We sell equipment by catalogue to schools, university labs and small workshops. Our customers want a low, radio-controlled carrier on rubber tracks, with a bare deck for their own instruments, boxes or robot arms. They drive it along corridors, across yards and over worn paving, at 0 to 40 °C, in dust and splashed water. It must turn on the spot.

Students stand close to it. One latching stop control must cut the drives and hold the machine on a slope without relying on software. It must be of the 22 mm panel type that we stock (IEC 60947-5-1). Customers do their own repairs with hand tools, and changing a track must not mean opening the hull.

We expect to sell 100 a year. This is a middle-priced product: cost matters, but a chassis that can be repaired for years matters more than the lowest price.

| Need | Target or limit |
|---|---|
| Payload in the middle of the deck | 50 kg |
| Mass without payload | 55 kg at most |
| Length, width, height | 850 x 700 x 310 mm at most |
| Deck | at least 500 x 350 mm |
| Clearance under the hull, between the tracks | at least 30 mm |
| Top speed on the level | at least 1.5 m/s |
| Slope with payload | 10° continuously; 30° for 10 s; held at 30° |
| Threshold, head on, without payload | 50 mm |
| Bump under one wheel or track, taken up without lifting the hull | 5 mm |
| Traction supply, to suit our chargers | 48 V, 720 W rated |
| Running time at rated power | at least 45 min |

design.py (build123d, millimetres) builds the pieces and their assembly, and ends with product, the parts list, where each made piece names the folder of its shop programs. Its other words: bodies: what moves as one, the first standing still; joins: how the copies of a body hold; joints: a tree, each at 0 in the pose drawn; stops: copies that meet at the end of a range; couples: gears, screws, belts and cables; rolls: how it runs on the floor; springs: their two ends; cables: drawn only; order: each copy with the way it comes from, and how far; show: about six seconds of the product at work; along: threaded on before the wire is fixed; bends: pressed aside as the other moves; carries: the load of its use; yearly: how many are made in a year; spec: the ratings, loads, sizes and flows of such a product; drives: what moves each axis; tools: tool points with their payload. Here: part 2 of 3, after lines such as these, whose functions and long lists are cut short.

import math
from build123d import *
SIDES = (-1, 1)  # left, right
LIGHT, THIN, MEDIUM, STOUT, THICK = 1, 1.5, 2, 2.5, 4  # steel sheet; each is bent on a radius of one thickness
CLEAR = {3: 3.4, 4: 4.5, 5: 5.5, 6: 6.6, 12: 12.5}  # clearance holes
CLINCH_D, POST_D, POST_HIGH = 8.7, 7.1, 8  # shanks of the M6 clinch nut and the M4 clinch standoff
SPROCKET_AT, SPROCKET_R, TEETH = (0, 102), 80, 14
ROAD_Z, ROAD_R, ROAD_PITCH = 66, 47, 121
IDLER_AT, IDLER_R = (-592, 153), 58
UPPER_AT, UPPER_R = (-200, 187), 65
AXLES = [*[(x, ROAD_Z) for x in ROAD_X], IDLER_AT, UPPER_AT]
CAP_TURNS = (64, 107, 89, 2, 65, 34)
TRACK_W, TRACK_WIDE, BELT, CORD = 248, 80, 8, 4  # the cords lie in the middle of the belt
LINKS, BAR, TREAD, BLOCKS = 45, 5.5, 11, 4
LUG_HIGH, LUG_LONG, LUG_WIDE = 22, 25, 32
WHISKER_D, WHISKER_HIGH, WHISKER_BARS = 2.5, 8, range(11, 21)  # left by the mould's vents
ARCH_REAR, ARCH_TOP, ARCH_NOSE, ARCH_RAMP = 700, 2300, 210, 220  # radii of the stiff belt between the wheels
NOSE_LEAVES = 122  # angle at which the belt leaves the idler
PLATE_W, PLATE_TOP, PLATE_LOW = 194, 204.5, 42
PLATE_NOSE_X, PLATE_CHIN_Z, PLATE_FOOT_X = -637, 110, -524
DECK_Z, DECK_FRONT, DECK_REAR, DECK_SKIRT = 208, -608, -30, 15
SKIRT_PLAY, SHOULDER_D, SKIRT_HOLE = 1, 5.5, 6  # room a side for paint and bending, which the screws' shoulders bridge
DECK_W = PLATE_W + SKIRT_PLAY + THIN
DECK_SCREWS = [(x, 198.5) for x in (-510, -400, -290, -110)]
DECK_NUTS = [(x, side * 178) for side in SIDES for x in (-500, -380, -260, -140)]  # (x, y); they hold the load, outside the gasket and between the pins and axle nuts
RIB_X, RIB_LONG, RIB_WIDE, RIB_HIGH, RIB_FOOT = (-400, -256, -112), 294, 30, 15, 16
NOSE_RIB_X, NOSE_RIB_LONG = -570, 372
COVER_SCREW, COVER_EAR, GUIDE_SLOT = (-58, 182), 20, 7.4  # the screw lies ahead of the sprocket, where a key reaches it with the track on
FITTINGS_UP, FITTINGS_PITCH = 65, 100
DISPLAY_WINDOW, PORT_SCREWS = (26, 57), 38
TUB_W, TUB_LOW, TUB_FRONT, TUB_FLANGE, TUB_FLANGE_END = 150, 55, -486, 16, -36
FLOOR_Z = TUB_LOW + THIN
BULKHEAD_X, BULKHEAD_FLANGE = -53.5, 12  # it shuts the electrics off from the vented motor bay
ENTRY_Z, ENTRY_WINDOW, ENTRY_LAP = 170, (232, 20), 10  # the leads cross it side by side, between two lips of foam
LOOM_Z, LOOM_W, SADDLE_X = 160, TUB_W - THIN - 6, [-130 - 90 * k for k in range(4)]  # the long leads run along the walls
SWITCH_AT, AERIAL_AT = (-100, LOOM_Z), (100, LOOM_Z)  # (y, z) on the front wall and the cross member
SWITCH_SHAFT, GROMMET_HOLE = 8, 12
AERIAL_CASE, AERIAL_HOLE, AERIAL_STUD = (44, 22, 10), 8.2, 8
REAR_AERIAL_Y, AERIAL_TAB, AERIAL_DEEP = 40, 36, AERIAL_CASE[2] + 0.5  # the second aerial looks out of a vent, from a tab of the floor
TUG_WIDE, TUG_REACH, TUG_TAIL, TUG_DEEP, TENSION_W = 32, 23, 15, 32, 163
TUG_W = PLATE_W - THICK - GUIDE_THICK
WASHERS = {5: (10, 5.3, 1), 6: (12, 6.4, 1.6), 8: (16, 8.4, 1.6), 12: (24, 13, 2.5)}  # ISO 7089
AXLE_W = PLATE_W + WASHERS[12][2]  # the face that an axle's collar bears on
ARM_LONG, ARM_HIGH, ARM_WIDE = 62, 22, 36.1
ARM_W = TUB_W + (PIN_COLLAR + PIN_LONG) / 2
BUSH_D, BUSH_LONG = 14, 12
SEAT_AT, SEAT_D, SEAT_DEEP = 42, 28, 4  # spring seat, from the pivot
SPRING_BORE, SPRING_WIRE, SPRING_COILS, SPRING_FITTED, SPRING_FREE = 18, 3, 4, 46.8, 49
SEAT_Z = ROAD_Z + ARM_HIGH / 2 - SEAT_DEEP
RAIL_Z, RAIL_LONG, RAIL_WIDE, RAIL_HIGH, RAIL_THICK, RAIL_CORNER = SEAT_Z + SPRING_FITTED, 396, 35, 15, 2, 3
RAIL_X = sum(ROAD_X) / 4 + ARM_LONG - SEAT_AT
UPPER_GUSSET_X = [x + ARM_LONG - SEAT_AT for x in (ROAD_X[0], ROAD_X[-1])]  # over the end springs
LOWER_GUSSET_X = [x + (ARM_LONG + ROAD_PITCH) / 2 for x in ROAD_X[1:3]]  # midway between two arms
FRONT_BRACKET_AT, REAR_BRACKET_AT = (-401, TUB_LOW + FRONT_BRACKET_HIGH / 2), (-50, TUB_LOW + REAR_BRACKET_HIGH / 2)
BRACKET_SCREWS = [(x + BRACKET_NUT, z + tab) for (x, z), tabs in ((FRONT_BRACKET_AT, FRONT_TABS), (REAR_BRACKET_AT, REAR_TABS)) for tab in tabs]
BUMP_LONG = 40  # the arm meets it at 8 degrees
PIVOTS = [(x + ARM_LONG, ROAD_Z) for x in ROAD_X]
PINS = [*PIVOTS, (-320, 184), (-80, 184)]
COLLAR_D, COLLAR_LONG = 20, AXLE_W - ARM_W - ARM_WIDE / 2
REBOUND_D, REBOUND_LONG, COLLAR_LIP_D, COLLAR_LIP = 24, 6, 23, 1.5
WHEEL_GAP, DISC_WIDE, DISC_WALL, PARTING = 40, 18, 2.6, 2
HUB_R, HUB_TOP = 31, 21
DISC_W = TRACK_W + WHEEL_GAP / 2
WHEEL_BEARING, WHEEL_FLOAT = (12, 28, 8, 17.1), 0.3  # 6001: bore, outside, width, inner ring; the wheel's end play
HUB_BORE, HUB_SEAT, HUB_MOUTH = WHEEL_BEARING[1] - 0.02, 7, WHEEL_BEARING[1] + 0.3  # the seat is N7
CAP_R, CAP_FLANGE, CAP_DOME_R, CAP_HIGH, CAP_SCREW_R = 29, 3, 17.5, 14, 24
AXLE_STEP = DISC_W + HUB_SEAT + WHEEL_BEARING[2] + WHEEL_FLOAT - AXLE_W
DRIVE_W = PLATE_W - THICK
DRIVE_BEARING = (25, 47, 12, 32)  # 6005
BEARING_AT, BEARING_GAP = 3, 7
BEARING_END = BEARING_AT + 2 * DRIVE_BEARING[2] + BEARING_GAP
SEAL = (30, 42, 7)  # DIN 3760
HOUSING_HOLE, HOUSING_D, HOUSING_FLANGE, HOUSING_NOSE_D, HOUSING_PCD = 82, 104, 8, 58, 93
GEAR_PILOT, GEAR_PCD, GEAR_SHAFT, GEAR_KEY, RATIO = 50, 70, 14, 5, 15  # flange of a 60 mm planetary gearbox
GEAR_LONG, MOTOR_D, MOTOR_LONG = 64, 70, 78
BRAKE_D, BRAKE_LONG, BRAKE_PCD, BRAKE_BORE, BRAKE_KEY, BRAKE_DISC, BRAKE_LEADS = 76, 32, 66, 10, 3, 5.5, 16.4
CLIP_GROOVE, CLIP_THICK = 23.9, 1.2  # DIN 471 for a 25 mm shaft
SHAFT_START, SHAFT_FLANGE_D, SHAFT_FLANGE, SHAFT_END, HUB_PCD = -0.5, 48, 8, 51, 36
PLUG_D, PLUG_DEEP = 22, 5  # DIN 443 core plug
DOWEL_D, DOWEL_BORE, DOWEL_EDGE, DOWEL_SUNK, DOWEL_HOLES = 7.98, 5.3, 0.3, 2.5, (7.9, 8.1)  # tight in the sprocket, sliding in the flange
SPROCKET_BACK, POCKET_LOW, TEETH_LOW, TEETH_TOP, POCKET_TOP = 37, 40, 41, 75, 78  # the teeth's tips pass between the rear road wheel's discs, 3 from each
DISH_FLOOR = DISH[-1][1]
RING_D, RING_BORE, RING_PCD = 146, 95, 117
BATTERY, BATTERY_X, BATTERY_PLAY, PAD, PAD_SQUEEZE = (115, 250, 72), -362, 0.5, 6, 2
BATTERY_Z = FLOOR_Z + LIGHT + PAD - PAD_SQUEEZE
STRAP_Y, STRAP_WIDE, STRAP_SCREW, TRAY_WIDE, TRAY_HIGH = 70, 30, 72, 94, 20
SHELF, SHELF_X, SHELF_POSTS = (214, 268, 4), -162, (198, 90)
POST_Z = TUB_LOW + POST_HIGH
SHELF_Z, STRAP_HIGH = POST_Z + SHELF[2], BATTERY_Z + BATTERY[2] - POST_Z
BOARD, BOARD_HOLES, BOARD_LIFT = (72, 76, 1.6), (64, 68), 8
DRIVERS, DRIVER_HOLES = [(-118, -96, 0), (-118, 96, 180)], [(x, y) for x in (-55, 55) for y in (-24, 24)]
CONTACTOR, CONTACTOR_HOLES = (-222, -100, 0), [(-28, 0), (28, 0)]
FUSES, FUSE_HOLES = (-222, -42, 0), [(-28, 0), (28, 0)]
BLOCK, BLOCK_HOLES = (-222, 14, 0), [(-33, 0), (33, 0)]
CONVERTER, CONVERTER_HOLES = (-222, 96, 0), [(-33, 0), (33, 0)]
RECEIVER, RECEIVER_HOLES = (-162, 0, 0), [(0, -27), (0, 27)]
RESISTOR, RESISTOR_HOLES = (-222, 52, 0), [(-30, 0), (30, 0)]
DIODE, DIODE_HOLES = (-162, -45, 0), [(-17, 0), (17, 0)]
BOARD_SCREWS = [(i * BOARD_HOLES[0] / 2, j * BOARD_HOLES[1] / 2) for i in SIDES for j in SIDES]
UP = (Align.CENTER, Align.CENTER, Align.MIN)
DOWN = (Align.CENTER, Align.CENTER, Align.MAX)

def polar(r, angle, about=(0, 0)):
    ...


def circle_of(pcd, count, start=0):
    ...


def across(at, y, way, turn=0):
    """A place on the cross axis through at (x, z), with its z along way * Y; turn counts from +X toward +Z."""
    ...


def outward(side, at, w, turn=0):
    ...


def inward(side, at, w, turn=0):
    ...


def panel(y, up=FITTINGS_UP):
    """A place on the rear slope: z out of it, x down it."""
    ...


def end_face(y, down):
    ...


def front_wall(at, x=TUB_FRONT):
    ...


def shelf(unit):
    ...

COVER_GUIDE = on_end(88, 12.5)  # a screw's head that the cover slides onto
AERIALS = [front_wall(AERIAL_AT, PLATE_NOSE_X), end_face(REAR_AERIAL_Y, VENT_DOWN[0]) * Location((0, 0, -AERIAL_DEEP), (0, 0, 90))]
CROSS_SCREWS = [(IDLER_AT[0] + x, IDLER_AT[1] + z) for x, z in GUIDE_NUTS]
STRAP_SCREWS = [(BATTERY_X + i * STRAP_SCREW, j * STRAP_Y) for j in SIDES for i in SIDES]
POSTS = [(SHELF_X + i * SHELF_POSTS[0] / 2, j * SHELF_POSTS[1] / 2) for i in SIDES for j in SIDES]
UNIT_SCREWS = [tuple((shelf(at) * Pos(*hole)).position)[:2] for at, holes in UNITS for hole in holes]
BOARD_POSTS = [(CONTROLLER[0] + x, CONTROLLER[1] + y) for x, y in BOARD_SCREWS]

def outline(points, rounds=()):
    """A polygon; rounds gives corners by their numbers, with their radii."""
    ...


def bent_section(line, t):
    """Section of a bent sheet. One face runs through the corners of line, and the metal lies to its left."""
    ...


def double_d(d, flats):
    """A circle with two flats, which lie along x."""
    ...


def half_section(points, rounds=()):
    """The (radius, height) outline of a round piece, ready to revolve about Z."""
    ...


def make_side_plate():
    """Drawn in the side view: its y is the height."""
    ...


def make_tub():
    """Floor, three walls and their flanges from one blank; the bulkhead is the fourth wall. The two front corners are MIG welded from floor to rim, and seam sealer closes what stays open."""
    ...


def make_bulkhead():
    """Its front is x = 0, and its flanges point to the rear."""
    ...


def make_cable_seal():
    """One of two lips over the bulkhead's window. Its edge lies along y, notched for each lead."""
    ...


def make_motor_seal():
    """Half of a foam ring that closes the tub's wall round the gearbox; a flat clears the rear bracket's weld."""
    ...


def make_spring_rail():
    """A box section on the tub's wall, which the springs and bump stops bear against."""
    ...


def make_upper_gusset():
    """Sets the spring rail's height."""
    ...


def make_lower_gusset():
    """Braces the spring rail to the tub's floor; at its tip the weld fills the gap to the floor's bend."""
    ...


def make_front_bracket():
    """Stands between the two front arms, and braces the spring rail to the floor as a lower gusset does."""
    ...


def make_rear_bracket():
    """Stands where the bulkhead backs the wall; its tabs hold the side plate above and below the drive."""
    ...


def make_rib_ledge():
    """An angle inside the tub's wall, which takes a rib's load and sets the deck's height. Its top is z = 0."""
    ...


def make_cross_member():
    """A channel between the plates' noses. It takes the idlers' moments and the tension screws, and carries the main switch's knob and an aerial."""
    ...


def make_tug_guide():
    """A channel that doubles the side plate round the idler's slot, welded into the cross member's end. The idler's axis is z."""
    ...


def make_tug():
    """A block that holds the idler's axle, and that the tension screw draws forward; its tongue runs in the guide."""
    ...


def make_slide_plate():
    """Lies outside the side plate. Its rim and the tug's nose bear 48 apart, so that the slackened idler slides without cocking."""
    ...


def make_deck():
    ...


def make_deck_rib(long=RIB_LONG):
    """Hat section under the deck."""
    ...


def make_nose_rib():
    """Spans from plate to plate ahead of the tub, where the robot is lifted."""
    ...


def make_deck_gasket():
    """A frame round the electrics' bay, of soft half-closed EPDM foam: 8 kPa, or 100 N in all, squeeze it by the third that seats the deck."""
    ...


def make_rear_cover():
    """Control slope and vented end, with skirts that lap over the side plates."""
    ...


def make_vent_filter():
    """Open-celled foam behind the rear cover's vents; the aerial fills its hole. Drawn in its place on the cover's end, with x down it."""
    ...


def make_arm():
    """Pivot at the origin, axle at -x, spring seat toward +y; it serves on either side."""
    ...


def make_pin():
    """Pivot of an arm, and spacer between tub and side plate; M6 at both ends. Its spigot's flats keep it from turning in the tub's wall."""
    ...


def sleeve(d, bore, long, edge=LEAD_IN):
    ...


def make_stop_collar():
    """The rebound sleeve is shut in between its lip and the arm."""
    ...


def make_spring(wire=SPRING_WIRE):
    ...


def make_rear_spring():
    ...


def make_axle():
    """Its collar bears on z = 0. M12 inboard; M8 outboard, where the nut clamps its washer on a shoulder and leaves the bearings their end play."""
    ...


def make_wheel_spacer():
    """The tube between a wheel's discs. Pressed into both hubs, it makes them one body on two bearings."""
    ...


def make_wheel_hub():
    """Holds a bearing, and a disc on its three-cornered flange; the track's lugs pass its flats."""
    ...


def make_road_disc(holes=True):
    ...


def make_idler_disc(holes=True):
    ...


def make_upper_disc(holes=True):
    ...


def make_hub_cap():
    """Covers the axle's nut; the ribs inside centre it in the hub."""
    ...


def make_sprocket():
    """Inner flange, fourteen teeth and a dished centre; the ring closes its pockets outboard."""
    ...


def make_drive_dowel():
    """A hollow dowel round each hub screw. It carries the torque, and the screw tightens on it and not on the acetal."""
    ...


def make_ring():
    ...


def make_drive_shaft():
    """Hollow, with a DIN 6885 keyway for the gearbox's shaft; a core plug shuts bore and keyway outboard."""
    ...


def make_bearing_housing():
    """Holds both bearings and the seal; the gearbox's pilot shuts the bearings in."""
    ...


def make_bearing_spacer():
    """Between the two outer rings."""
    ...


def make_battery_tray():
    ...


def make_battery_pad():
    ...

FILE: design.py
def make_battery_strap():
    """Its feet stand on two standoffs."""
    half, foot, high = BATTERY[0] / 2 + BATTERY_PLAY, STRAP_SCREW + 7, STRAP_HIGH
    with BuildPart() as strap:
        with BuildSketch(Plane.XZ):
            add(bent_section([(-foot, 0), (-half, 0), (-half, high), (half, high), (half, 0), (foot, 0)], THIN))
        extrude(amount=STRAP_WIDE / 2, both=True)
        fillet([e for e in strap.edges().filter_by(Axis.Z) if abs(e.center().X) > STRAP_SCREW], 3)
        with Locations((0, 0, THIN)), GridLocations(2 * STRAP_SCREW, 0, 2, 1):
            Hole(CLEAR[4] / 2, 2 * THIN)
    return strap.part


def make_shelf():
    """Carries the electrics and spreads the drivers' heat. Drawn in its place in plan."""
    with BuildPart() as plate:
        with BuildSketch():
            with Locations((SHELF_X, 0)):
                RectangleRounded(*SHELF[:2], 6)
            with Locations(*POSTS):
                Circle(CLEAR[4] / 2, mode=Mode.SUBTRACT)
        extrude(amount=SHELF[2])
        with Locations(*[(x, y, SHELF[2]) for x, y in UNIT_SCREWS + BOARD_POSTS]):
            Hole(3 / 2)  # M3
    return plate.part


def make_control_board():
    with BuildPart() as board:
        with BuildSketch():
            RectangleRounded(*BOARD[:2], 2)
            with Locations(*BOARD_SCREWS):
                Circle(3.2 / 2, mode=Mode.SUBTRACT)
        extrude(amount=BOARD[2])
    return board.part


# The track, bought

def arch(a, b, r):
    """The circle of radius r that wraps two circles (centre, radius) on the way anticlockwise from a to b."""
    (ca, ra), (cb, rb) = a, b
    span = math.dist(ca, cb)
    spread = math.acos(((r - ra) ** 2 + span**2 - (r - rb) ** 2) / (2 * (r - ra) * span))
    return polar(r - ra, math.degrees(math.atan2(cb[1] - ca[1], cb[0] - ca[0]) + spread), ca), r


def track_path():
    """The running face as rows (centre, radius, first angle, sweep), anticlockwise from the sprocket; between two rows that don't touch it runs straight."""
    sprocket, upper, idler = (SPROCKET_AT, SPROCKET_R), (UPPER_AT, UPPER_R), (IDLER_AT, IDLER_R)
    front, rear = (AXLES[3], ROAD_R), (AXLES[0], ROAD_R)
    nose = (polar(IDLER_R - ARCH_NOSE, NOSE_LEAVES, IDLER_AT), ARCH_NOSE)
    circles = [sprocket, arch(sprocket, upper, ARCH_REAR), upper, arch(upper, nose, ARCH_TOP), nose, idler, arch(idler, front, ARCH_RAMP), front, rear]
    leaves = []
    for (ca, ra), (cb, rb) in zip(circles, circles[1:] + circles[:1]):
        lean = round((ra - rb) / math.dist(ca, cb), 9)
        leaves.append(math.degrees(math.atan2(cb[1] - ca[1], cb[0] - ca[0]) - math.acos(lean)))
    return [(centre, r, start, (end - start) % 360) for (centre, r), start, end in zip(circles, leaves[-1:] + leaves, leaves)]


def track_line(out):
    """The closed line that lies so far outside the running face."""
    rows = track_path()
    with BuildLine() as line:
        for (centre, r, start, sweep), (next_centre, next_r, next_start, _) in zip(rows, rows[1:] + rows[:1]):
            ThreePointArc(*[polar(r + out, start + share * sweep, centre) for share in (0, 0.5, 1)])
            ends = polar(r + out, start + sweep, centre), polar(next_r + out, next_start, next_centre)
            if math.dist(*ends) > 0.01:
                Line(*ends)
    return line.wire()


def track_places(share):
    """A place on the running face at each link, share of a pitch past its lug: x along the belt, z out of it."""
    rows, legs = track_path(), []
    for row, after in zip(rows, rows[1:] + rows[:1]):
        centre, r, start, sweep = row
        legs.append((math.radians(sweep) * (r + CORD), centre, r, start, sweep, 0))
        straight = math.dist(polar(r, start + sweep, centre), polar(after[1], after[2], after[0]))
        legs.append((straight, centre, r, start + sweep, 0, straight))
    whole, places = sum(leg[0] for leg in legs), []
    for k in range(LINKS):
        run = (math.radians(-rows[0][2] % 360) * (SPROCKET_R + CORD) + (k + share) * whole / LINKS) % whole
        for long, centre, r, start, sweep, straight in legs:
            if run < long:
                angle = start + sweep * run / long
                x, z = polar(straight * run / long, angle + 90, polar(r, angle, centre))
                (nx, nz), (tx, tz) = polar(1, angle), polar(1, angle - 90)
                places.append(Location(Plane((x, 0, z), (tx, 0, tz), (nx, 0, nz))))
                break
            run -= long
    return places


def make_track():
    """A corded belt; at each pitch a bar with four blocks outside and a lug inside, with three fine ribs between bars and two grooves between lugs."""
    block = (TRACK_WIDE - 2) / BLOCKS
    bar = Plane.XZ * outline([(-10.5, BELT - 2), (10.5, BELT - 2), (8, BELT + BAR), (-8, BELT + BAR)])
    ribs = [Plane.XZ * outline([(x - 1, BELT - 1), (x + 1, BELT - 1), (x + 1, BELT + 1), (x - 1, BELT + 1)]) for x in (-3.6, 0, 3.6)]
    grooves = [Plane.XZ * outline([(x - 0.6, -1), (x + 0.6, -1), (x + 0.6, 0.8), (x - 0.6, 0.8)]) for x in (-2, 2)]
    laid = lambda faces, share: [Plane.XZ.to_local_coords(face.moved(place)) for place in track_places(share) for face in faces]
    with BuildPart() as link:
        with BuildSketch(Plane.XY.offset(BELT + BAR - 0.5)):
            with GridLocations(0, block, 1, BLOCKS):
                Rectangle(15.5, block - 2)
        extrude(amount=TREAD - BAR + 0.5, taper=30)
        with BuildSketch(Plane.XY.offset(2)):
            Rectangle(LUG_LONG + 1.5, LUG_WIDE)
        with BuildSketch(Plane.XY.offset(-LUG_HIGH)):
            Rectangle(7, LUG_WIDE - 6)
        loft()
    with BuildPart() as whiskers:
        with Locations((0, 0, BELT + TREAD - 1)), GridLocations(0, block, 1, BLOCKS):
            Cylinder(WHISKER_D / 2, WHISKER_HIGH + 1, align=UP)
    places = track_places(0)
    with BuildPart() as track:
        with BuildSketch(Plane.XZ):
            add(Face(track_line(BELT), [track_line(0)]))
            add(laid([bar], 0) + laid(ribs, 0.5))
            add(laid(grooves, 0.5), mode=Mode.SUBTRACT)
        extrude(amount=TRACK_WIDE / 2, both=True)
        add([solid.moved(place) for place in places for solid in link.solids()])
        add([solid.moved(places[k]) for k in WHISKER_BARS for solid in whiskers.solids()])
    return track.part


# Standard parts

SOCKET_HEADS = {4: (7, 4, 3), 5: (8.5, 5, 4)}  # ISO 4762: head, height, key
BUTTON_HEADS = {3: (5.7, 1.65, 2), 4: (7.6, 2.2, 2.5), 5: (9.5, 2.75, 3), 6: (10.5, 3.3, 4)}  # ISO 7380
LOCK_NUTS = {3: (5.5, 2.4, 4), 6: (10, 5.2, 7), 8: (13, 6.8, 9.2), 12: (18, 10.8, 14.4)}  # ISO 7040


def headed(d, long, head, high, dome, tip):
    """A screw without its drive; dome is the height of the head's crown."""
    with BuildPart() as screw:
        with BuildSketch(Plane.XZ):
            with BuildLine():
                Polyline((0.22 * head, high), (0, high), (0, -long), (max(d / 2 - tip, 0.4), -long), (d / 2, tip - long), (d / 2, 0), (head / 2, 0), (head / 2, high - dome))
                if dome > 0.5:
                    RadiusArc((head / 2, high - dome), (0.22 * head, high), -0.6 * head)
                else:
                    Polyline((head / 2, high - dome), (head / 2 - dome, high), (0.22 * head, high))
            make_face()
        revolve(axis=Axis.Z)
    return screw.part


def keyed(d, long, head, high, key, dome):
    with BuildPart() as screw:
        add(headed(d, long, head, high, dome, 0.1 * d))
        with BuildSketch(Plane.XY.offset(high)):
            RegularPolygon(key / 2, 6, major_radius=False)
        extrude(amount=-0.55 * high, mode=Mode.SUBTRACT)
    return screw.part


def socket_screw(d, long):
    return keyed(d, long, *SOCKET_HEADS[d], 0.08 * d)


def button_screw(d, long):
    return keyed(d, long, *BUTTON_HEADS[d], 0.85 * BUTTON_HEADS[d][1])


def make_shoulder_screw():
    """Sizes of DIN 923. The shoulder tightens on the side plate, so the skirt isn't drawn in."""
    shoulder = SKIRT_PLAY + THIN
    with BuildPart() as screw:
        add(keyed(4, shoulder + 6, 8.5, 2.4, 2.5, 0.4))
        Cylinder(SHOULDER_D / 2, shoulder, align=DOWN)
    return screw.part


def make_flange_bolt():
    with BuildPart() as bolt:
        add(half_section([(0, -16), (2.3, -16), (3, -15), (3, 0), (7.1, 0), (7.1, 1.1), (4.9, 2), (0, 2)]))
        revolve(axis=Axis.Z)
        with BuildSketch():
            RegularPolygon(10 / 2, 6, major_radius=False)
        extrude(amount=6.6)
    return bolt.part


def make_set_screw():
    with BuildPart() as screw:
        Cylinder(4 / 2, 5, align=DOWN)
        chamfer(screw.edges().group_by(Axis.Z)[0], 0.45)
        with BuildSketch():
            RegularPolygon(2 / 2, 6, major_radius=False)
        extrude(amount=-1.5, mode=Mode.SUBTRACT)
    return screw.part


def nut(d, flats, hexagon, high):
    with BuildPart() as part:
        with BuildSketch():
            RegularPolygon(flats / 2, 6, major_radius=False)
        extrude(amount=hexagon)
        if high > hexagon:
            Cylinder(0.46 * flats, high, align=UP)
        Hole(d / 2)
    return part.part


def make_tension_screw():
    with BuildPart() as bolt:
        with BuildSketch():
            RegularPolygon(10 / 2, 6, major_radius=False)
        extrude(amount=4)
        Cylinder(6 / 2, 50, align=DOWN)
        chamfer(bolt.edges().group_by(Axis.Z)[0], 0.6)
    return bolt.part


def washer(d):
    return sleeve(*WASHERS[d], 0)


def make_clinch_nut():
    with BuildPart() as part:
        Cylinder(11 / 2, 4, align=UP)
        Cylinder(CLINCH_D / 2, 0.9, align=DOWN)
        Hole(6 / 2)
    return part.part


def make_board_standoff():
    m, pitch, stud, flats = 3, 0.5, 6, 5.5
    with BuildPart() as standoff:
        Cylinder(0.59 * flats, BOARD_LIFT, align=UP)
        chamfer(standoff.edges().filter_by(GeomType.CIRCLE), 0.08 * flats)
        with BuildSketch():
            RegularPolygon(flats / 2, 6, major_radius=False, rotation=30)
        extrude(amount=BOARD_LIFT, mode=Mode.INTERSECT)
        with Locations((0, 0, BOARD_LIFT)):
            Cylinder(m / 2, stud, align=DOWN, mode=Mode.SUBTRACT)
        Cylinder(m / 2 - 0.65 * pitch, 1.5 * pitch, align=DOWN)
        with Locations((0, 0, -1.5 * pitch)):
            Cylinder(m / 2, stud - 1.5 * pitch, align=DOWN)
        chamfer(standoff.edges().group_by(Axis.Z)[0], 0.6 * pitch)
    return standoff.part


def inner_ring(bore, d, wide, ring):
    return sleeve(ring, bore, wide, 0)


def outer_ring(bore, d, wide, ring):
    with BuildPart() as part:
        land = (d + ring) / 4 + 0.5
        add(half_section([(ring / 2 + 0.05, 0.3), (land, 0.3), (land, 0), (d / 2, 0), (d / 2, wide), (land, wide), (land, wide - 0.3), (ring / 2 + 0.05, wide - 0.3)]))
        revolve(axis=Axis.Z)
    return part.part


def make_bush():
    r = BUSH_D / 2 + 0.03  # sold oversize for an H7 bore
    with BuildPart() as bush:
        add(half_section([(6, 1 - BUSH_LONG), (r - 0.4, 1 - BUSH_LONG), (r, 1.8 - BUSH_LONG), (r, 0), (10, 0), (10, 1), (6.3, 1), (6, 0.7)]))
        revolve(axis=Axis.Z)
    return bush.part


def make_bump_stop():
    """Its foot fits the spring's end coil, and holds the spring while the arm goes on."""
    foot = SPRING_BORE / 2
    with BuildPart() as stop:
        add(half_section([(0, -BUMP_LONG), (6.5, -BUMP_LONG), (foot - 1, -5), (foot, -3), (foot, 0), (2, 0), (2, 6), (0, 6)], {1: 1}))
        revolve(axis=Axis.Z)
    return stop.part


def make_core_plug():
    """A cup whose bottom is z = 0."""
    r, high = PLUG_D / 2 + 0.03, PLUG_DEEP - 0.5  # sold oversize
    with BuildPart() as cup:
        add(half_section([(0, 0), (r, 0), (r, high), (r - 1, high), (r - 1, 1), (0, 1)], {1: 1.5, 4: 0.5}))
        revolve(axis=Axis.Z)
    return cup.part


def make_grommet():
    """Its skin is pierced for the aerial's lead."""
    r = GROMMET_HOLE / 2
    with BuildPart() as grommet:
        add(half_section([(1.25, 2), (r + 2, 2), (r + 2, 0), (r, 0), (r, -THIN), (r + 2, -THIN), (r + 2, -THIN - 2), (r - 2, -THIN - 2), (r - 2, 1.2), (1.25, 1.2)], {1: 0.8, 6: 0.8}))
        revolve(axis=Axis.Z)
    return grommet.part


def make_shaft_seal():
    """Its open side is at z = 0."""
    r, outside, wide = SEAL[0] / 2, SEAL[1] / 2 + 0.1, SEAL[2]  # its rubber jacket is oversize
    with BuildPart() as seal:
        add(half_section([(outside - 0.4, 0), (outside, 0.7), (outside, wide), (r + 1.5, wide), (r, wide - 0.3), (r, wide - 0.7), (r + 1.4, wide - 1.6), (r, 2), (r + 1.6, 0.4), (r + 2.6, 1.2), (r + 2.2, wide - 2), (outside - 1.6, wide - 2), (outside - 1.6, 0)]))
        revolve(axis=Axis.Z)
    return seal.part


def make_circlip():
    inner = CLIP_GROOVE / 2
    with BuildPart() as ring:
        with BuildSketch():
            with Locations((0, 0.6)):
                Circle(inner + 2.4)
            with Locations((0, -inner - 1.4)):
                RectangleRounded(12.2, 5, 1)
            Circle(inner, mode=Mode.SUBTRACT)
            Rectangle(4.2, 2 * inner, align=(Align.CENTER, Align.MAX), mode=Mode.SUBTRACT)
            with Locations((-4.1, -inner - 1.8), (4.1, -inner - 1.8)):
                Circle(1, mode=Mode.SUBTRACT)
        extrude(amount=CLIP_THICK)
    return ring.part


def make_saddle():
    """A nylon loop on a self-adhesive foot; the leads pass along x, and are pushed in by the slit."""
    with BuildPart() as saddle:
        Box(18, 28, 2, align=UP)
        with BuildSketch(Plane.YZ):
            with Locations((0, 6)):
                RectangleRounded(23, 11, 3)
                RectangleRounded(20, 8, 1.5, mode=Mode.SUBTRACT)
            with Locations((0, 11)):
                Rectangle(1, 3, mode=Mode.SUBTRACT)
        extrude(amount=3, both=True)
    return saddle.part


def parallel_key(wide, long, edge=0):
    """DIN 6885 A, along x; its underside lies on z = 0. With no edge, it is its own keyway."""
    with BuildPart() as key:
        with BuildSketch():
            SlotOverall(long, wide)
        extrude(amount=wide)
        if edge:
            chamfer(key.edges().group_by(Axis.Z)[0] + key.edges().group_by(Axis.Z)[-1], edge)
    return key.part


# Gearmotor and brake, bought. The gearbox's face is z = 0.

GEAR_KEY_AT, GEAR_KEY_LONG = Location((GEAR_SHAFT / 2 - 3, 0, 16), (0, 90, 0)), 25
MOTOR_END = -GEAR_LONG - MOTOR_LONG
BRAKE_KEY_AT, BRAKE_KEY_LONG = Location((BRAKE_BORE / 2 - 1.8, 0, MOTOR_END - 7), (0, 90, 0)), 10
BRAKE_SCREWS = circle_of(BRAKE_PCD, 3)
# Plugs (wide, long, high): the wider a plug, the shorter, so that none goes into another's socket
PLUGS = {"supply": (10, 13, 16), "motor": (8, 16, 16), "control": (6.5, 18, 12), "hall": (5, 20, 12)}
# The motor's sockets are sunk, so that it passes the side plate and the tub; they look up, and are plugged afterwards
MOTOR_SOCKETS = {name: (Location((7 - MOTOR_D / 2, 0, MOTOR_END + z), (0, -90, 0)), plug) for name, z, plug in (("motor", 36, PLUGS["motor"]), ("hall", 23, PLUGS["hall"]))}
MOTOR_TURN = -90


def make_gearbox():
    with BuildPart() as case:
        add(half_section([(7.1, -2), (20.5, -2), (20.5, BEARING_AT), (GEAR_PILOT / 2 - 0.52, BEARING_AT), (GEAR_PILOT / 2 - 0.02, BEARING_AT - 0.5), (GEAR_PILOT / 2 - 0.02, 0), (40, 0), (40, -10), (30, -10), (30, -52), (MOTOR_D / 2, -52), (MOTOR_D / 2, -GEAR_LONG),
                          (24, -GEAR_LONG), (24, -18), (7.1, -18)]))
        revolve(axis=Axis.Z)
        with PolarLocations(31 + 10, 4):
            Box(20, 70, 10, align=DOWN, mode=Mode.SUBTRACT)
        with PolarLocations(GEAR_PCD / 2, 4, 45):
            Cylinder(5 / 2, 10, align=DOWN, mode=Mode.SUBTRACT)  # M5
    return case.part


def make_gearbox_output():
    """Planet carrier and output shaft."""
    r = GEAR_SHAFT / 2 - 0.01
    with BuildPart() as output:
        add(half_section([(0, 30), (r - 0.5, 30), (r, 29.5), (r, -18.2), (23, -18.2), (23, -56), (5.3, -56), (5.3, -42), (0, -42)]))
        revolve(axis=Axis.Z)
        add(GEAR_KEY_AT * parallel_key(GEAR_KEY, GEAR_KEY_LONG), mode=Mode.SUBTRACT)
    return output.part


def make_motor_stator():
    """Case, end shields and wound stack, with the Hall sensors in the rear shield, whose steel face the brake rubs on."""
    r, front, shield, bore = MOTOR_D / 2, -GEAR_LONG, BRAKE_D / 2, BRAKE_BORE / 2 + 0.1
    with BuildPart() as stator:
        add(half_section([(5.1, front), (r, front), (r, MOTOR_END + 14), (shield, MOTOR_END + 12), (shield, MOTOR_END + 1), (shield - 1, MOTOR_END), (bore, MOTOR_END), (bore, MOTOR_END + 9),
                          (30, MOTOR_END + 9), (30, MOTOR_END + 18), (18.5, MOTOR_END + 18), (18.5, front - 14), (30, front - 14), (30, front - 8), (5.1, front - 8)]))
        revolve(axis=Axis.Z)
        with Locations(*[(x, y, MOTOR_END) for x, y in BRAKE_SCREWS]):
            Cylinder(4 / 2, 10, align=UP, mode=Mode.SUBTRACT)  # M4
        for place, plug in MOTOR_SOCKETS.values():
            add(place * plug_body(*plug), mode=Mode.SUBTRACT)
    return stator.part


def make_motor_rotor():
    """Shaft with the magnets, the sun gear and a stub for the brake."""
    front, stub = -GEAR_LONG, BRAKE_BORE / 2
    with BuildPart() as rotor:
        add(half_section([(0, -42.3), (5, -42.3), (5, front - 15), (18, front - 15), (18, MOTOR_END + 19), (6, MOTOR_END + 19), (6, MOTOR_END + 9.2), (stub, MOTOR_END + 9.2), (stub, MOTOR_END - 15), (0, MOTOR_END - 15)]))
        revolve(axis=Axis.Z)
        add(BRAKE_KEY_AT * parallel_key(BRAKE_KEY, BRAKE_KEY_LONG), mode=Mode.SUBTRACT)
    return rotor.part


def make_brake_body():
    """It bolts on at z = 0 by three sleeves, inside a dust ring, and its leads leave at -x."""
    r, coil = BRAKE_D / 2, BRAKE_DISC + 4
    with BuildPart() as body:
        add(half_section([(9.5, BRAKE_DISC), (r - 1, BRAKE_DISC), (r - 1, 0), (r, 0), (r, BRAKE_LONG - 0.8), (r - 0.8, BRAKE_LONG), (24, BRAKE_LONG), (24, BRAKE_LONG - 0.8), (0, BRAKE_LONG - 0.8), (0, BRAKE_LONG - 2), (9.5, BRAKE_LONG - 2)]))
        revolve(axis=Axis.Z)
        with Locations(*BRAKE_SCREWS):
            Cylinder(7 / 2, coil, align=UP)
            Cylinder(4.3 / 2, BRAKE_LONG, align=UP, mode=Mode.SUBTRACT)
        with Locations((-r, 0, BRAKE_LEADS)):
            Box(6, 4, 4, mode=Mode.SUBTRACT)
    return body.part


def make_brake_disc():
    with BuildPart() as disc:
        Cylinder(28.5, BRAKE_DISC, align=UP)
        Cylinder(9, 14, align=UP)
        Hole(BRAKE_BORE / 2)
        Box(BRAKE_BORE / 2 + 1.4, BRAKE_KEY, 30, align=(Align.MIN, Align.CENTER, Align.CENTER), mode=Mode.SUBTRACT)
    return disc.part


# Panel fittings, bought. The panel's face is z = 0.

STOP_TRAVEL, STOP_RISE, STOP_DEEP = 4, 29, 47
STOP_BLOCK = 10  # width of each of its two contact blocks
LID_HINGE = Location((-12, 0, 8), (90, 0, 0))


def operator_nib():
    """Stands in the hole's notch."""
    with BuildPart() as nib:
        Box(12.6, 2.8, THIN, align=(Align.MAX, Align.CENTER, Align.MAX))
    return nib.part


def make_stop_body():
    with BuildPart() as body:
        add(half_section([(0, -13), (11, -13), (11, 0), (14.75, 0), (14.75, 5), (9.2, 5), (9.2, 1), (0, 1)], {4: 0.8}))
        revolve(axis=Axis.Z)
        add(operator_nib())
    return body.part


def make_stop_bezel():
    with BuildPart() as bezel:
        add(half_section([(9.2, 5), (13.8, 5), (13.8, 11), (9.2, 11)], {2: 1.5}))
        revolve(axis=Axis.Z)
    return bezel.part


def make_stop_head():
    with BuildPart() as head:
        add(half_section([(0, 1 + STOP_TRAVEL), (9.1, 1 + STOP_TRAVEL), (9.1, 16), (11, 16), (11, 21), (16.5, 22), (16.5, STOP_RISE - 1.5), (10.5, STOP_RISE), (9.5, STOP_RISE - 0.6), (8.5, STOP_RISE), (0, STOP_RISE)], {5: 1, 6: 3}))
        revolve(axis=Axis.Z)
    return head.part


def make_panel_nut():
    with BuildPart() as ring:
        Cylinder(29 / 2, 6, align=DOWN)
        with PolarLocations(29 / 2, 6):
            Cylinder(1.5, 6, align=DOWN, mode=Mode.SUBTRACT)
        Hole(22 / 2)
    return ring.part


def make_stop_contacts():
    with BuildPart() as contacts:
        with Locations((0, 0, -13)):
            Box(29.5, 29.5, 6, align=DOWN)
            fillet(contacts.edges().filter_by(Axis.Z), 2)
            Box(38, 2 * STOP_BLOCK, STOP_DEEP - 13, align=DOWN)
        with Locations((-19, 0, 8 - STOP_DEEP)), GridLocations(0, STOP_BLOCK, 1, 2):
            Box(12, 4.5, 4.5, mode=Mode.SUBTRACT)  # a two-core lead goes into each block
    return contacts.part


def make_display():
    high, wide = DISPLAY_WINDOW
    with BuildPart() as display:
        with BuildSketch():
            RectangleRounded(high + 3, wide + 3, 2)
        extrude(amount=3)
        fillet(display.edges().group_by(Axis.Z)[-1], 0.8)
        with BuildSketch(Plane.XY.offset(3)):
            Rectangle(high - 2, wide - 4)
        extrude(amount=-2, taper=45, mode=Mode.SUBTRACT)
        with BuildSketch():
            RectangleRounded(high - 0.4, wide - 0.4, 1)
        extrude(amount=-16)
        for side in SIDES:  # a barb at each end, on a sprung arm whose tip is free under the bezel
            with Locations((0, side * (wide / 2 - 2.4), -0.3)):
                Box(high, 2, 13, align=DOWN, mode=Mode.SUBTRACT)
            with Locations((0, side * (wide / 2 - 1), -0.3)):
                Box(high, 2, 0.5, align=DOWN, mode=Mode.SUBTRACT)
            with BuildSketch(Plane.YZ):
                add(outline([(side * y, z) for y, z in ((wide / 2 - 0.2, -THIN), (wide / 2 + 0.5, -THIN), (wide / 2 - 0.2, -6))]))
            extrude(amount=5, both=True)
    return display.part


def make_charging_port():
    with BuildPart() as port:
        with BuildSketch():
            for side in SIDES:
                add(outline([polar(13.5, side * 25), polar(5.5, side * 25, (0, side * PORT_SCREWS / 2)), polar(5.5, side * 155, (0, side * PORT_SCREWS / 2)), polar(13.5, side * 155)]))
            Circle(13.5)
            with GridLocations(0, PORT_SCREWS, 1, 2):
                Circle(5.5)
                Circle(CLEAR[3] / 2, mode=Mode.SUBTRACT)
        extrude(amount=3)
        Cylinder(21.8 / 2, 20, align=DOWN)
        with Locations((-12, 0, 0)), GridLocations(0, 27, 1, 2):  # lugs of the lid's hinge
            Box(6, 5, LID_HINGE.position.Z, align=UP)
        with Locations(LID_HINGE):
            with Locations(*[(0, 0, side * 27 / 2) for side in SIDES]):
                Cylinder(3, 5)
            Cylinder(1.2, 28, mode=Mode.SUBTRACT)
        with Locations((0, 0, 3)):
            Hole(8, 14)
        with Locations((0, 0, -11)):  # an insulating boss with three sunk sockets
            Cylinder(7, 13, align=UP)
            with PolarLocations(4, 3):
                Cylinder(1.3, 13, align=UP, mode=Mode.SUBTRACT)
    return port.part


def make_port_lid():
    with BuildPart() as lid:
        with BuildSketch(Plane.XY.offset(3)):
            with Locations((2, 0)):
                RectangleRounded(20, 26, 4)
            with Locations((-2, 0)):
                Rectangle(20, 22)
            with Locations((12, 0)):
                RectangleRounded(6, 12, 2)
        extrude(amount=3.5)
        with Locations(LID_HINGE):
            Cylinder(3, 22)
            Cylinder(1.2, 28)
    return lid.part


# Other electric units, bought

SWITCH_STUDS, SWITCH_SQUARE, SWITCH_SCREW = 20, 6, 19  # the shaft's square end, and the height of its set screw


def make_main_switch():
    with BuildPart() as switch:
        add(half_section([(0, 2), (6, 2), (6, 5), (4, 5), (4, 10), (11, 10), (11, -THIN), (20, -THIN), (20, -36), (0, -36)]))
        revolve(axis=Axis.Z)
        add(operator_nib())
        with Locations((0, 0, -36)), GridLocations(0, SWITCH_STUDS, 1, 2):
            Cylinder(4, 6, align=DOWN)
    return switch.part


def make_switch_spindle():
    with BuildPart() as spindle:
        add(half_section([(0, 2), (6, 2), (6, 5), (4, 5), (4, 10), (8, 10), (8, SWITCH_SCREW + 6), (0, SWITCH_SCREW + 6)]))
        revolve(axis=Axis.Z)
        with Locations((0, 0, SWITCH_SCREW)):
            Box(SWITCH_SQUARE, SWITCH_SQUARE, 16, mode=Mode.SUBTRACT)
            Cylinder(4 / 2, 10, rotation=(90, 0, 0), align=UP, mode=Mode.SUBTRACT)  # M4
    return spindle.part

def make_switch_knob():
    """On an extension shaft, which brings it out on the nose, inside the tracks' reach."""
    face = TUB_FRONT - PLATE_NOSE_X + 1
    with BuildPart() as knob:
        with Locations((0, 0, face)):
            Cylinder(20, 4, align=UP)
            Box(9, 38, 15, align=UP)
        fillet(knob.edges().group_by(Axis.Z)[-1], 2)
        with Locations((0, 0, SWITCH_SCREW + 8)):
            Cylinder(SWITCH_SHAFT / 2, face - SWITCH_SCREW - 8, align=UP)
        with BuildSketch(Plane.XY.offset(SWITCH_SCREW + 8)):
            Circle(SWITCH_SHAFT / 2)
            Rectangle(SWITCH_SQUARE, SWITCH_SQUARE, mode=Mode.INTERSECT)
        extrude(amount=-14)
    return knob.part


def make_aerial():
    """A patch in a plastic case, made to sit on metal; its lead leaves through an M8 stud with two flats."""
    with BuildPart() as aerial:
        with BuildSketch():
            SlotOverall(*AERIAL_CASE[:2])
        extrude(amount=AERIAL_CASE[2])
        fillet(aerial.edges().group_by(Axis.Z)[-1], 2)
        extrude(double_d(8, 7), amount=-AERIAL_STUD)
    return aerial.part


def make_battery():
    with BuildPart() as pack:
        Box(*BATTERY, align=UP)
        fillet(pack.edges(), 4)
        for y, (wide, long, _) in BATTERY_SOCKETS.values():
            with Locations((0, y, BATTERY[2])):
                Box(wide + 4, long + 4, 5, align=UP)
                add(Pos(0, 0, -3) * plug_body(wide - 0.05, long - 0.05, 8), mode=Mode.SUBTRACT)
    return pack.part


BATTERY_SOCKETS = {"power": (-30, (10, 21, 16)), "charge": (5, (12, 14, 16)), "switch": (35, (14, 8, 14))}
DRIVER_SOCKETS = {"supply": -38, "motor": -13, "hall": 13, "control": 37}
DRIVER_LEDGE, DRIVER_FLOOR, FOOT = 29, 8, 3


def plug_body(wide, long, high):
    """Two corners are cut, so that it goes in one way only."""
    with BuildPart() as plug:
        Box(wide, long, high, align=UP)
        chamfer(plug.edges().filter_by(Axis.Z).group_by(Axis.Y)[-1], 2)
    return plug.part


def cased(holes, foot, case):
    """A unit in a case (x, y, high) on a foot (x, y) with screw holes."""
    with BuildPart() as unit:
        with BuildSketch():
            RectangleRounded(*foot, 3)
            with Locations(*holes):
                Circle(CLEAR[3] / 2, mode=Mode.SUBTRACT)
        extrude(amount=FOOT)
        with BuildSketch():
            RectangleRounded(*case[:2], 2)
        extrude(amount=case[2])
    return unit.part


def with_terminals(unit, high, places):
    with BuildPart() as part:
        add(unit)
        with Locations(*[(x, y, high) for x, y in places]):
            Cylinder(3.5, 3, align=UP)
    return part.part


def make_driver():
    with BuildPart() as driver:
        add(cased(DRIVER_HOLES, (118, 76), (100, 76, 15)))
        with Locations((0, -9, 0)):
            Box(100, 58, 33, align=UP)
        with Locations((0, -9, 33)), GridLocations(0, 8, 1, 6):
            Box(100, 4, 16, mode=Mode.SUBTRACT)
        for name, x in DRIVER_SOCKETS.items():
            add(Pos(x, DRIVER_LEDGE, DRIVER_FLOOR) * Rot(0, 0, 90) * plug_body(*PLUGS[name]), mode=Mode.SUBTRACT)
    return driver.part


# Each unit: the height of its case, and its terminals (x, y)
CONTACTOR_TOP, CONTACTOR_TERMINALS = 48, {"in": (-12, 10), "out": (12, 10), "coil +": (12, -12), "coil -": (0, -12), "monitor": (-12, -12)}
FUSE_TOP, FUSE_TERMINALS = 22, {"pack": (-17, -18), "load": (17, -18), "pack charge": (-17, 0), "port": (17, 0), "control out": (-17, 18), "control in": (17, 18)}
BLOCK_TOP, BLOCK_TERMINALS = 24, {(pole, k): (x, y) for pole, y in (("switched", -14), ("drive", 0), ("zero", 14)) for k, x in enumerate((-21, -7, 7, 21))}
CONVERTER_TOP, CONVERTER_TERMINALS = 24, {"in +": (-18, -16), "in -": (-18, 16), "out": (18, 0)}
RECEIVER_TOP, RECEIVER_TERMINALS = 15, {"zero": (8, -14), "5 V": (0, -14), "signal": (-8, -14), "front aerial": (-6, 14), "rear aerial": (6, 14)}
RESISTOR_TOP, RESISTOR_TERMINALS = 16, {"in": (20, 0), "out": (-20, 0)}
DIODE_TOP, DIODE_TERMINALS = 12, {"anode": (7, 0), "cathode": (-7, 0)}

# The leads that cross the bulkhead: y and diameter
ENTRIES = {"display -": (-FITTINGS_PITCH - 10, 2), "display +": (-FITTINGS_PITCH, 2), "stop": (-STOP_BLOCK / 2, 3.5), "pack switch": (STOP_BLOCK / 2, 3.5), "aerial": (REAR_AERIAL_Y, 2.5),
           "inhibit": (FITTINGS_PITCH - 7, 2), "port +": (FITTINGS_PITCH, 2), "port -": (FITTINGS_PITCH + 7, 2),
           **{(name, side): (side * (DRIVE_W + MOTOR_SOCKETS[name][0].position.Z), d) for name, d in (("motor", 6.5), ("hall", 4.5)) for side in SIDES},
           **{("brake", side): (side * (DRIVE_W + MOTOR_END - BRAKE_LEADS), 3) for side in SIDES}}


def make_contactor():
    return with_terminals(cased(CONTACTOR_HOLES, (66, 30), (44, 44, CONTACTOR_TOP)), CONTACTOR_TOP, CONTACTOR_TERMINALS.values())


def make_fuse_holder():
    with BuildPart() as holder:
        add(with_terminals(cased(FUSE_HOLES, (66, 24), (46, 50, FUSE_TOP)), FUSE_TOP, FUSE_TERMINALS.values()))
        with Locations((0, 0, FUSE_TOP)), GridLocations(0, 18, 1, 3):
            Box(19, 5, 10, align=UP)  # the three blade fuses
    return holder.part


def make_terminal_block():
    return with_terminals(cased(BLOCK_HOLES, (76, 30), (56, 44, BLOCK_TOP)), BLOCK_TOP, BLOCK_TERMINALS.values())


def make_converter():
    return with_terminals(cased(CONVERTER_HOLES, (76, 40), (56, 58, CONVERTER_TOP)), CONVERTER_TOP, CONVERTER_TERMINALS.values())


def make_receiver():
    return with_terminals(cased(RECEIVER_HOLES, (20, 62), (26, 46, RECEIVER_TOP)), RECEIVER_TOP, RECEIVER_TERMINALS.values())


def make_precharge_resistor():
    return with_terminals(cased(RESISTOR_HOLES, (68, 16), (50, 16, RESISTOR_TOP)), RESISTOR_TOP, RESISTOR_TERMINALS.values())


def make_charge_diode():
    return with_terminals(cased(DIODE_HOLES, (42, 16), (26, 16, DIODE_TOP)), DIODE_TOP, DIODE_TERMINALS.values())


# Where the copies stand. Wheels are numbered left to right: four road wheels from the rear, idler, upper wheel.

WHEELS = [(side, k) for side in SIDES for k in range(6)]
ROAD_WHEELS = [(side, k) for side, k in WHEELS if k < 4]
DISCS = [(side, k, outer) for side, k in WHEELS for outer in (True, False)]


def on_axle(side, k, w):
    return outward(side, AXLES[k], w, CAP_TURNS[k])


def on_disc(side, k, outer, high=0):
    return on_axle(side, k, DISC_W + high) if outer else inward(side, AXLES[k], DISC_W - WHEEL_GAP - high)


def on_drive(side, high=0, at=(0, 0), turn=0):
    return outward(side, SPROCKET_AT, DRIVE_W + high, turn) * Pos(*at)


def on_brake(side, high=0, at=(0, 0), turn=MOTOR_TURN):
    return inward(side, SPROCKET_AT, DRIVE_W + MOTOR_END - high, turn) * Pos(*at)


def on_seat(side, k):
    return Pos(PIVOTS[k][0] - SEAT_AT, side * ARM_W, SEAT_Z)


def on_rail(side, x, way):
    """Where the rail's top (way 1) or underside (way -1) meets the tub's wall: x out from the wall, y away from the rail."""
    return Location(Plane((x, side * TUB_W, RAIL_Z + (1 + way) * RAIL_HIGH / 2), (0, side, 0), (side * way, 0, 0)))


def on_driver(k, socket):
    return shelf(DRIVERS[k]) * Pos(DRIVER_SOCKETS[socket], DRIVER_LEDGE, DRIVER_FLOOR) * Rot(0, 0, 90)


def on_motor(side, socket):
    return on_drive(side, turn=MOTOR_TURN) * MOTOR_SOCKETS[socket][0]


def on_battery(socket):
    return Pos(BATTERY_X, BATTERY_SOCKETS[socket][0], BATTERY_Z + BATTERY[2] - 3)


def on_tension_screw(side, high):
    return Location(Plane((PLATE_NOSE_X - high, side * TENSION_W, IDLER_AT[1]), (0, 1, 0), (-1, 0, 0)))


def copies(piece, places):
    return [place * piece for place in places]


if __name__ == "__main__":
    shoulder_screw = make_shoulder_screw()
    assembly = Compound(children=[
        Location() * make_tub(),  # Tub-1
        Pos(BULKHEAD_X, 0, 0) * make_bulkhead(),  # Bulkhead-1
        *copies(make_cable_seal(), [Location((BULKHEAD_X + LIGHT + PAD / 2, 0, ENTRY_Z), (0, turn, 0)) for turn in (90, -90)]),  # Cable seal
        *copies(make_motor_seal(), [outward(side, SPROCKET_AT, TUB_W, turn) for side in SIDES for turn in (90, -90)]),  # Motor seal
        *copies(make_rib_ledge(), [Location((x, side * (TUB_W - THIN), DECK_Z - THIN - RIB_HIGH), (0, 0, 90 + 90 * side)) for side in SIDES for x in RIB_X]),  # Rib ledge
        *copies(make_spring_rail(), [Location((RAIL_X, side * TUB_W, RAIL_Z), (0, 0, 90 - 90 * side)) for side in SIDES]),  # Spring rail
        *copies(make_upper_gusset(), [on_rail(side, x, 1) for side in SIDES for x in UPPER_GUSSET_X]),  # Upper gusset
        *copies(make_lower_gusset(), [on_rail(side, x, -1) for side in SIDES for x in LOWER_GUSSET_X]),  # Lower gusset
        *copies(make_front_bracket(), [outward(side, FRONT_BRACKET_AT, TUB_W) for side in SIDES]),  # Front bracket
        *copies(make_rear_bracket(), [outward(side, REAR_BRACKET_AT, TUB_W) for side in SIDES]),  # Rear bracket
        *copies(make_clinch_nut(), [inward(side, at, PLATE_W - THICK - STOUT) for side in SIDES for at in BRACKET_SCREWS]),  # Bracket nut
        *copies(button_screw(6, 12), [outward(side, at, PLATE_W) for side in SIDES for at in BRACKET_SCREWS]),  # Bracket screw
        Pos(BATTERY_X, 0, FLOOR_Z) * make_battery_tray(),  # Battery tray-1
        *copies(sleeve(POST_D, 4, POST_HIGH, 0), [Pos(x, y, TUB_LOW) for x, y in STRAP_SCREWS + POSTS]),  # Clinch standoff
        *copies(make_side_plate(), [across((0, 0), y, -1) for y in (THICK - PLATE_W, PLATE_W)]),  # Side plate
        *copies(make_pin(), [outward(side, at, TUB_W) for side in SIDES for at in PINS]),  # Pin
        *copies(make_flange_bolt(), [inward(side, at, TUB_W - THIN) for side in SIDES for at in PINS]),  # Inner pin screw
        *copies(button_screw(6, 16), [outward(side, at, PLATE_W) for side in SIDES for at in PINS]),  # Outer pin screw
        Pos(PLATE_NOSE_X, 0, IDLER_AT[1]) * make_cross_member(),  # Cross member-1
        *copies(make_tug_guide(), [inward(side, IDLER_AT, PLATE_W - THICK) for side in SIDES]),  # Tug guide
        *copies(make_clinch_nut(), [inward(side, at, TUG_W) for side in SIDES for at in CROSS_SCREWS]),  # Clinch nut
        *copies(button_screw(6, 12), [outward(side, at, PLATE_W) for side in SIDES for at in CROSS_SCREWS]),  # Cross member screw
        Location() * make_deck(),  # Deck-1
        *copies(make_deck_rib(), [Pos(x, 0, DECK_Z - THIN) for x in RIB_X]),  # Deck rib
        Pos(NOSE_RIB_X, 0, DECK_Z - THIN) * make_nose_rib(),  # Nose rib-1
        *copies(make_clinch_nut(), [Pos(x, y, DECK_Z - THIN) * Rot(180, 0, 0) for x, y in DECK_NUTS]),  # Deck nut
        Pos(0, 0, PLATE_TOP) * make_deck_gasket(),  # Deck gasket-1
        *copies(shoulder_screw, [outward(side, at, DECK_W) for side in SIDES for at in DECK_SCREWS]),  # Deck screw
        Location() * make_rear_cover(),  # Rear cover-1
        end_face(0, 0) * make_vent_filter(),  # Vent filter-1
        *copies(shoulder_screw, [outward(side, COVER_SCREW, DECK_W) for side in SIDES]),  # Cover screw
        *copies(socket_screw(4, 5), [outward(side, COVER_GUIDE, PLATE_W) for side in SIDES]),  # Cover guide
        *copies(make_arm(), [across(PIVOTS[k], side * ARM_W, -1) for side, k in ROAD_WHEELS]),  # Arm
        *copies(make_bush(), [way(side, PIVOTS[k], ARM_W + out * ARM_WIDE / 2) for side, k in ROAD_WHEELS for way, out in ((outward, 1), (inward, -1))]),  # Bush
        *copies(make_rear_spring(), [on_seat(side, k) for side, k in ROAD_WHEELS if k < 2]),  # Rear spring
        *copies(make_spring(), [on_seat(side, k) for side, k in ROAD_WHEELS if k >= 2]),  # Spring
        *copies(make_bump_stop(), [Pos(RAIL_X + (1.5 - k) * ROAD_PITCH, side * ARM_W, RAIL_Z) for side, k in ROAD_WHEELS]),  # Bump stop
        *copies(make_stop_collar(), [on_axle(side, k, AXLE_W - COLLAR_LONG) for side, k in ROAD_WHEELS]),  # Stop collar
        *copies(sleeve(REBOUND_D, COLLAR_D - 0.1, REBOUND_LONG, 0), [on_axle(side, k, AXLE_W - COLLAR_LONG) for side, k in ROAD_WHEELS]),  # Rebound sleeve
        *copies(make_axle(), [outward(side, AXLES[k], AXLE_W) for side, k in WHEELS]),  # Axle
        *copies(washer(12), [outward(side, UPPER_AT, PLATE_W) for side in SIDES]),  # Collar washer
        *copies(make_slide_plate(), [outward(side, IDLER_AT, PLATE_W) for side in SIDES]),  # Slide plate
        *copies(make_tug(), [inward(side, IDLER_AT, TUG_W) for side in SIDES]),  # Tug
        *copies(washer(12), [inward(side, UPPER_AT, PLATE_W - THICK) for side in SIDES]),  # Axle washer
        *copies(nut(12, *LOCK_NUTS[12]), [inward(side, UPPER_AT, PLATE_W - THICK - WASHERS[12][2]) for side in SIDES]),  # Axle nut
        *copies(washer(6), [on_tension_screw(side, 0) for side in SIDES]),  # Tension washer
        *copies(make_tension_screw(), [on_tension_screw(side, WASHERS[6][2]) for side in SIDES]),  # Tension screw
        *copies(nut(6, *LOCK_NUTS[6]), [on_tension_screw(side, -STOUT - 0.3) * Rot(180, 0, 0) for side in SIDES]),  # Keeper nut
        *copies(make_road_disc(), [on_disc(*disc) for disc in DISCS if disc[1] < 4]),  # Road disc
        *copies(make_idler_disc(), [on_disc(*disc) for disc in DISCS if disc[1] == 4]),  # Idler disc
        *copies(make_upper_disc(), [on_disc(*disc) for disc in DISCS if disc[1] == 5]),  # Upper disc
        *copies(inner_ring(*WHEEL_BEARING), [on_disc(*disc, HUB_SEAT) for disc in DISCS]),  # Wheel bearing inner
        *copies(outer_ring(*WHEEL_BEARING), [on_disc(*disc, HUB_SEAT) for disc in DISCS]),  # Wheel bearing outer
        *copies(make_wheel_hub(), [on_disc(*disc) for disc in DISCS]),  # Wheel hub
        *copies(make_wheel_spacer(), [on_axle(*wheel, TRACK_W) for wheel in WHEELS]),  # Wheel spacer
        *copies(washer(8), [on_axle(*wheel, AXLE_W + AXLE_STEP) for wheel in WHEELS]),  # Wheel washer
        *copies(nut(8, *LOCK_NUTS[8]), [on_axle(*wheel, AXLE_W + AXLE_STEP + WASHERS[8][2]) for wheel in WHEELS]),  # Wheel nut
        *copies(make_hub_cap(), [on_disc(*wheel, True, HUB_TOP) for wheel in WHEELS]),  # Hub cap
        *copies(button_screw(4, 12), [on_disc(*wheel, True, HUB_TOP + CAP_FLANGE) * Pos(*at) for wheel in WHEELS for at in circle_of(2 * CAP_SCREW_R, 3)]),  # Cap screw
        *copies(button_screw(4, 10), [on_disc(*wheel, False, HUB_TOP) * Pos(*at) for wheel in WHEELS for at in circle_of(2 * CAP_SCREW_R, 3)]),  # Disc screw
        *copies(make_bearing_housing(), [on_drive(side) for side in SIDES]),  # Bearing housing
        *copies(socket_screw(4, 12), [on_drive(side, THICK + HOUSING_FLANGE, at) for side in SIDES for at in circle_of(HOUSING_PCD, 6)]),  # Housing screw
        *copies(inner_ring(*DRIVE_BEARING), [on_drive(side, z) for side in SIDES for z in (BEARING_END - DRIVE_BEARING[2], BEARING_AT)]),  # Drive bearing inner
        *copies(outer_ring(*DRIVE_BEARING), [on_drive(side, z) for side in SIDES for z in (BEARING_END - DRIVE_BEARING[2], BEARING_AT)]),  # Drive bearing outer
        *copies(make_bearing_spacer(), [on_drive(side, BEARING_AT + DRIVE_BEARING[2]) for side in SIDES]),  # Bearing spacer
        *copies(make_shaft_seal(), [on_drive(side, BEARING_END + 1) for side in SIDES]),  # Shaft seal
        *copies(make_drive_shaft(), [on_drive(side) for side in SIDES]),  # Drive shaft
        *copies(make_core_plug(), [on_drive(side, SHAFT_END - PLUG_DEEP) for side in SIDES]),  # Core plug
        *copies(make_circlip(), [on_drive(side, BEARING_AT - CLIP_THICK) for side in SIDES]),  # Circlip
        *copies(make_gearbox(), [on_drive(side) for side in SIDES]),  # Gearbox
        *copies(make_gearbox_output(), [on_drive(side) for side in SIDES]),  # Gearbox output
        *copies(parallel_key(GEAR_KEY, GEAR_KEY_LONG, 0.3), [on_drive(side) * GEAR_KEY_AT for side in SIDES]),  # Drive key
        *copies(socket_screw(5, 20), [on_drive(side, THICK + HOUSING_FLANGE, at) for side in SIDES for at in circle_of(GEAR_PCD, 4, 45)]),  # Gearbox screw
        *copies(make_motor_stator(), [on_drive(side, turn=MOTOR_TURN) for side in SIDES]),  # Motor stator
        *copies(make_motor_rotor(), [on_drive(side) for side in SIDES]),  # Motor rotor
        *copies(parallel_key(BRAKE_KEY, BRAKE_KEY_LONG, 0.2), [on_drive(side) * BRAKE_KEY_AT for side in SIDES]),  # Brake key
        *copies(make_brake_disc(), [on_brake(side, turn=0) for side in SIDES]),  # Brake disc
        *copies(make_brake_body(), [on_brake(side) for side in SIDES]),  # Brake body
        *copies(socket_screw(4, 40), [on_brake(side, BRAKE_LONG, at) for side in SIDES for at in BRAKE_SCREWS]),  # Brake screw
        *copies(plug_body(*PLUGS["motor"]), [on_motor(side, "motor") for side in SIDES]),  # Motor power plug
        *copies(plug_body(*PLUGS["hall"]), [on_motor(side, "hall") for side in SIDES]),  # Motor signal plug
        *copies(make_sprocket(), [on_drive(side) for side in SIDES]),  # Sprocket
        *copies(make_drive_dowel(), [on_drive(side, SHAFT_END - DOWEL_SUNK, at) for side in SIDES for at in circle_of(HUB_PCD, 6)]),  # Drive dowel
        *copies(washer(5), [on_drive(side, DISH_FLOOR, at) for side in SIDES for at in circle_of(HUB_PCD, 6)]),  # Hub washer
        *copies(socket_screw(5, 20), [on_drive(side, DISH_FLOOR + WASHERS[5][2], at) for side in SIDES for at in circle_of(HUB_PCD, 6)]),  # Hub screw
        *copies(make_ring(), [on_drive(side, POCKET_TOP) for side in SIDES]),  # Ring
        *copies(button_screw(5, 12), [on_drive(side, POCKET_TOP + MEDIUM, at) for side in SIDES for at in circle_of(RING_PCD, TEETH, 180 / TEETH)]),  # Ring screw
        *copies(make_track(), [Pos(0, side * TRACK_W, 0) for side in SIDES]),  # Track
        panel(0) * make_stop_body(),  # Stop button body-1
        panel(0) * make_stop_bezel(),  # Stop button bezel-1
        panel(0) * make_stop_head(),  # Stop button head-1
        panel(0) * Pos(0, 0, -THIN) * make_panel_nut(),  # Stop button nut-1
        panel(0) * make_stop_contacts(),  # Stop button contacts-1
        panel(-FITTINGS_PITCH) * make_display(),  # Display-1
        panel(FITTINGS_PITCH) * make_charging_port(),  # Charging port-1
        panel(FITTINGS_PITCH) * make_port_lid(),  # Port lid-1
        *copies(button_screw(3, 10), [panel(FITTINGS_PITCH + side * PORT_SCREWS / 2) * Pos(0, 0, 3) for side in SIDES]),  # Port screw
        *copies(nut(3, *LOCK_NUTS[3]), [panel(FITTINGS_PITCH + side * PORT_SCREWS / 2) * Pos(0, 0, -THIN) * Rot(180, 0, 0) for side in SIDES]),  # Port nut
        front_wall(SWITCH_AT) * make_main_switch(),  # Main switch-1
        front_wall(SWITCH_AT) * make_switch_spindle(),  # Main switch spindle-1
        front_wall(SWITCH_AT) * make_switch_knob(),  # Main switch knob-1
        front_wall(SWITCH_AT) * Location((0, -SWITCH_SQUARE / 2 - 5, SWITCH_SCREW), (90, 0, 0)) * make_set_screw(),  # Knob screw-1
        front_wall(SWITCH_AT) * Pos(0, 0, 6) * make_panel_nut(),  # Main switch nut-1
        *copies(make_aerial(), AERIALS),  # Aerial
        *copies(nut(8, 11, 3, 3), [place * Pos(0, 0, -wall) * Rot(180, 0, 0) for place, wall in zip(AERIALS, (STOUT, THIN))]),  # Aerial nut
        front_wall(AERIAL_AT) * make_grommet(),  # Grommet-1
        *copies(make_saddle(), [inward(side, (x, LOOM_Z), TUB_W - THIN) for side in SIDES for x in SADDLE_X]),  # Wire saddle
        Pos(BATTERY_X, 0, FLOOR_Z + LIGHT) * make_battery_pad(),  # Battery pad-1
        Pos(BATTERY_X, 0, BATTERY_Z) * make_battery(),  # Battery-1
        on_battery("power") * plug_body(*BATTERY_SOCKETS["power"][1]),  # Battery plug-1
        on_battery("charge") * plug_body(*BATTERY_SOCKETS["charge"][1]),  # Battery charge plug-1
        on_battery("switch") * plug_body(*BATTERY_SOCKETS["switch"][1]),  # Battery signal plug-1
        *copies(make_battery_strap(), [Pos(BATTERY_X, side * STRAP_Y, POST_Z) for side in SIDES]),  # Battery strap
        *copies(button_screw(4, 8), [Pos(x, y, POST_Z + THIN) for x, y in STRAP_SCREWS]),  # Strap screw
        Pos(0, 0, POST_Z) * make_shelf(),  # Shelf-1
        *copies(button_screw(4, 10), [Pos(x, y, SHELF_Z) for x, y in POSTS]),  # Shelf screw
        *copies(make_driver(), [shelf(at) for at in DRIVERS]),  # Driver
        *copies(plug_body(*PLUGS["supply"]), [on_driver(k, "supply") for k in (0, 1)]),  # Driver power plug
        *copies(plug_body(*PLUGS["motor"]), [on_driver(k, "motor") for k in (0, 1)]),  # Driver phase plug
        *copies(plug_body(*PLUGS["hall"]), [on_driver(k, "hall") for k in (0, 1)]),  # Driver feedback plug
        *copies(plug_body(*PLUGS["control"]), [on_driver(k, "control") for k in (0, 1)]),  # Driver signal plug
        shelf(CONTACTOR) * make_contactor(),  # Contactor-1
        shelf(FUSES) * make_fuse_holder(),  # Fuse holder-1
        shelf(BLOCK) * make_terminal_block(),  # Terminal block-1
        shelf(CONVERTER) * make_converter(),  # Converter-1
        shelf(RECEIVER) * make_receiver(),  # Receiver-1
        shelf(RESISTOR) * make_precharge_resistor(),  # Precharge resistor-1
        shelf(DIODE) * make_charge_diode(),  # Charge diode-1
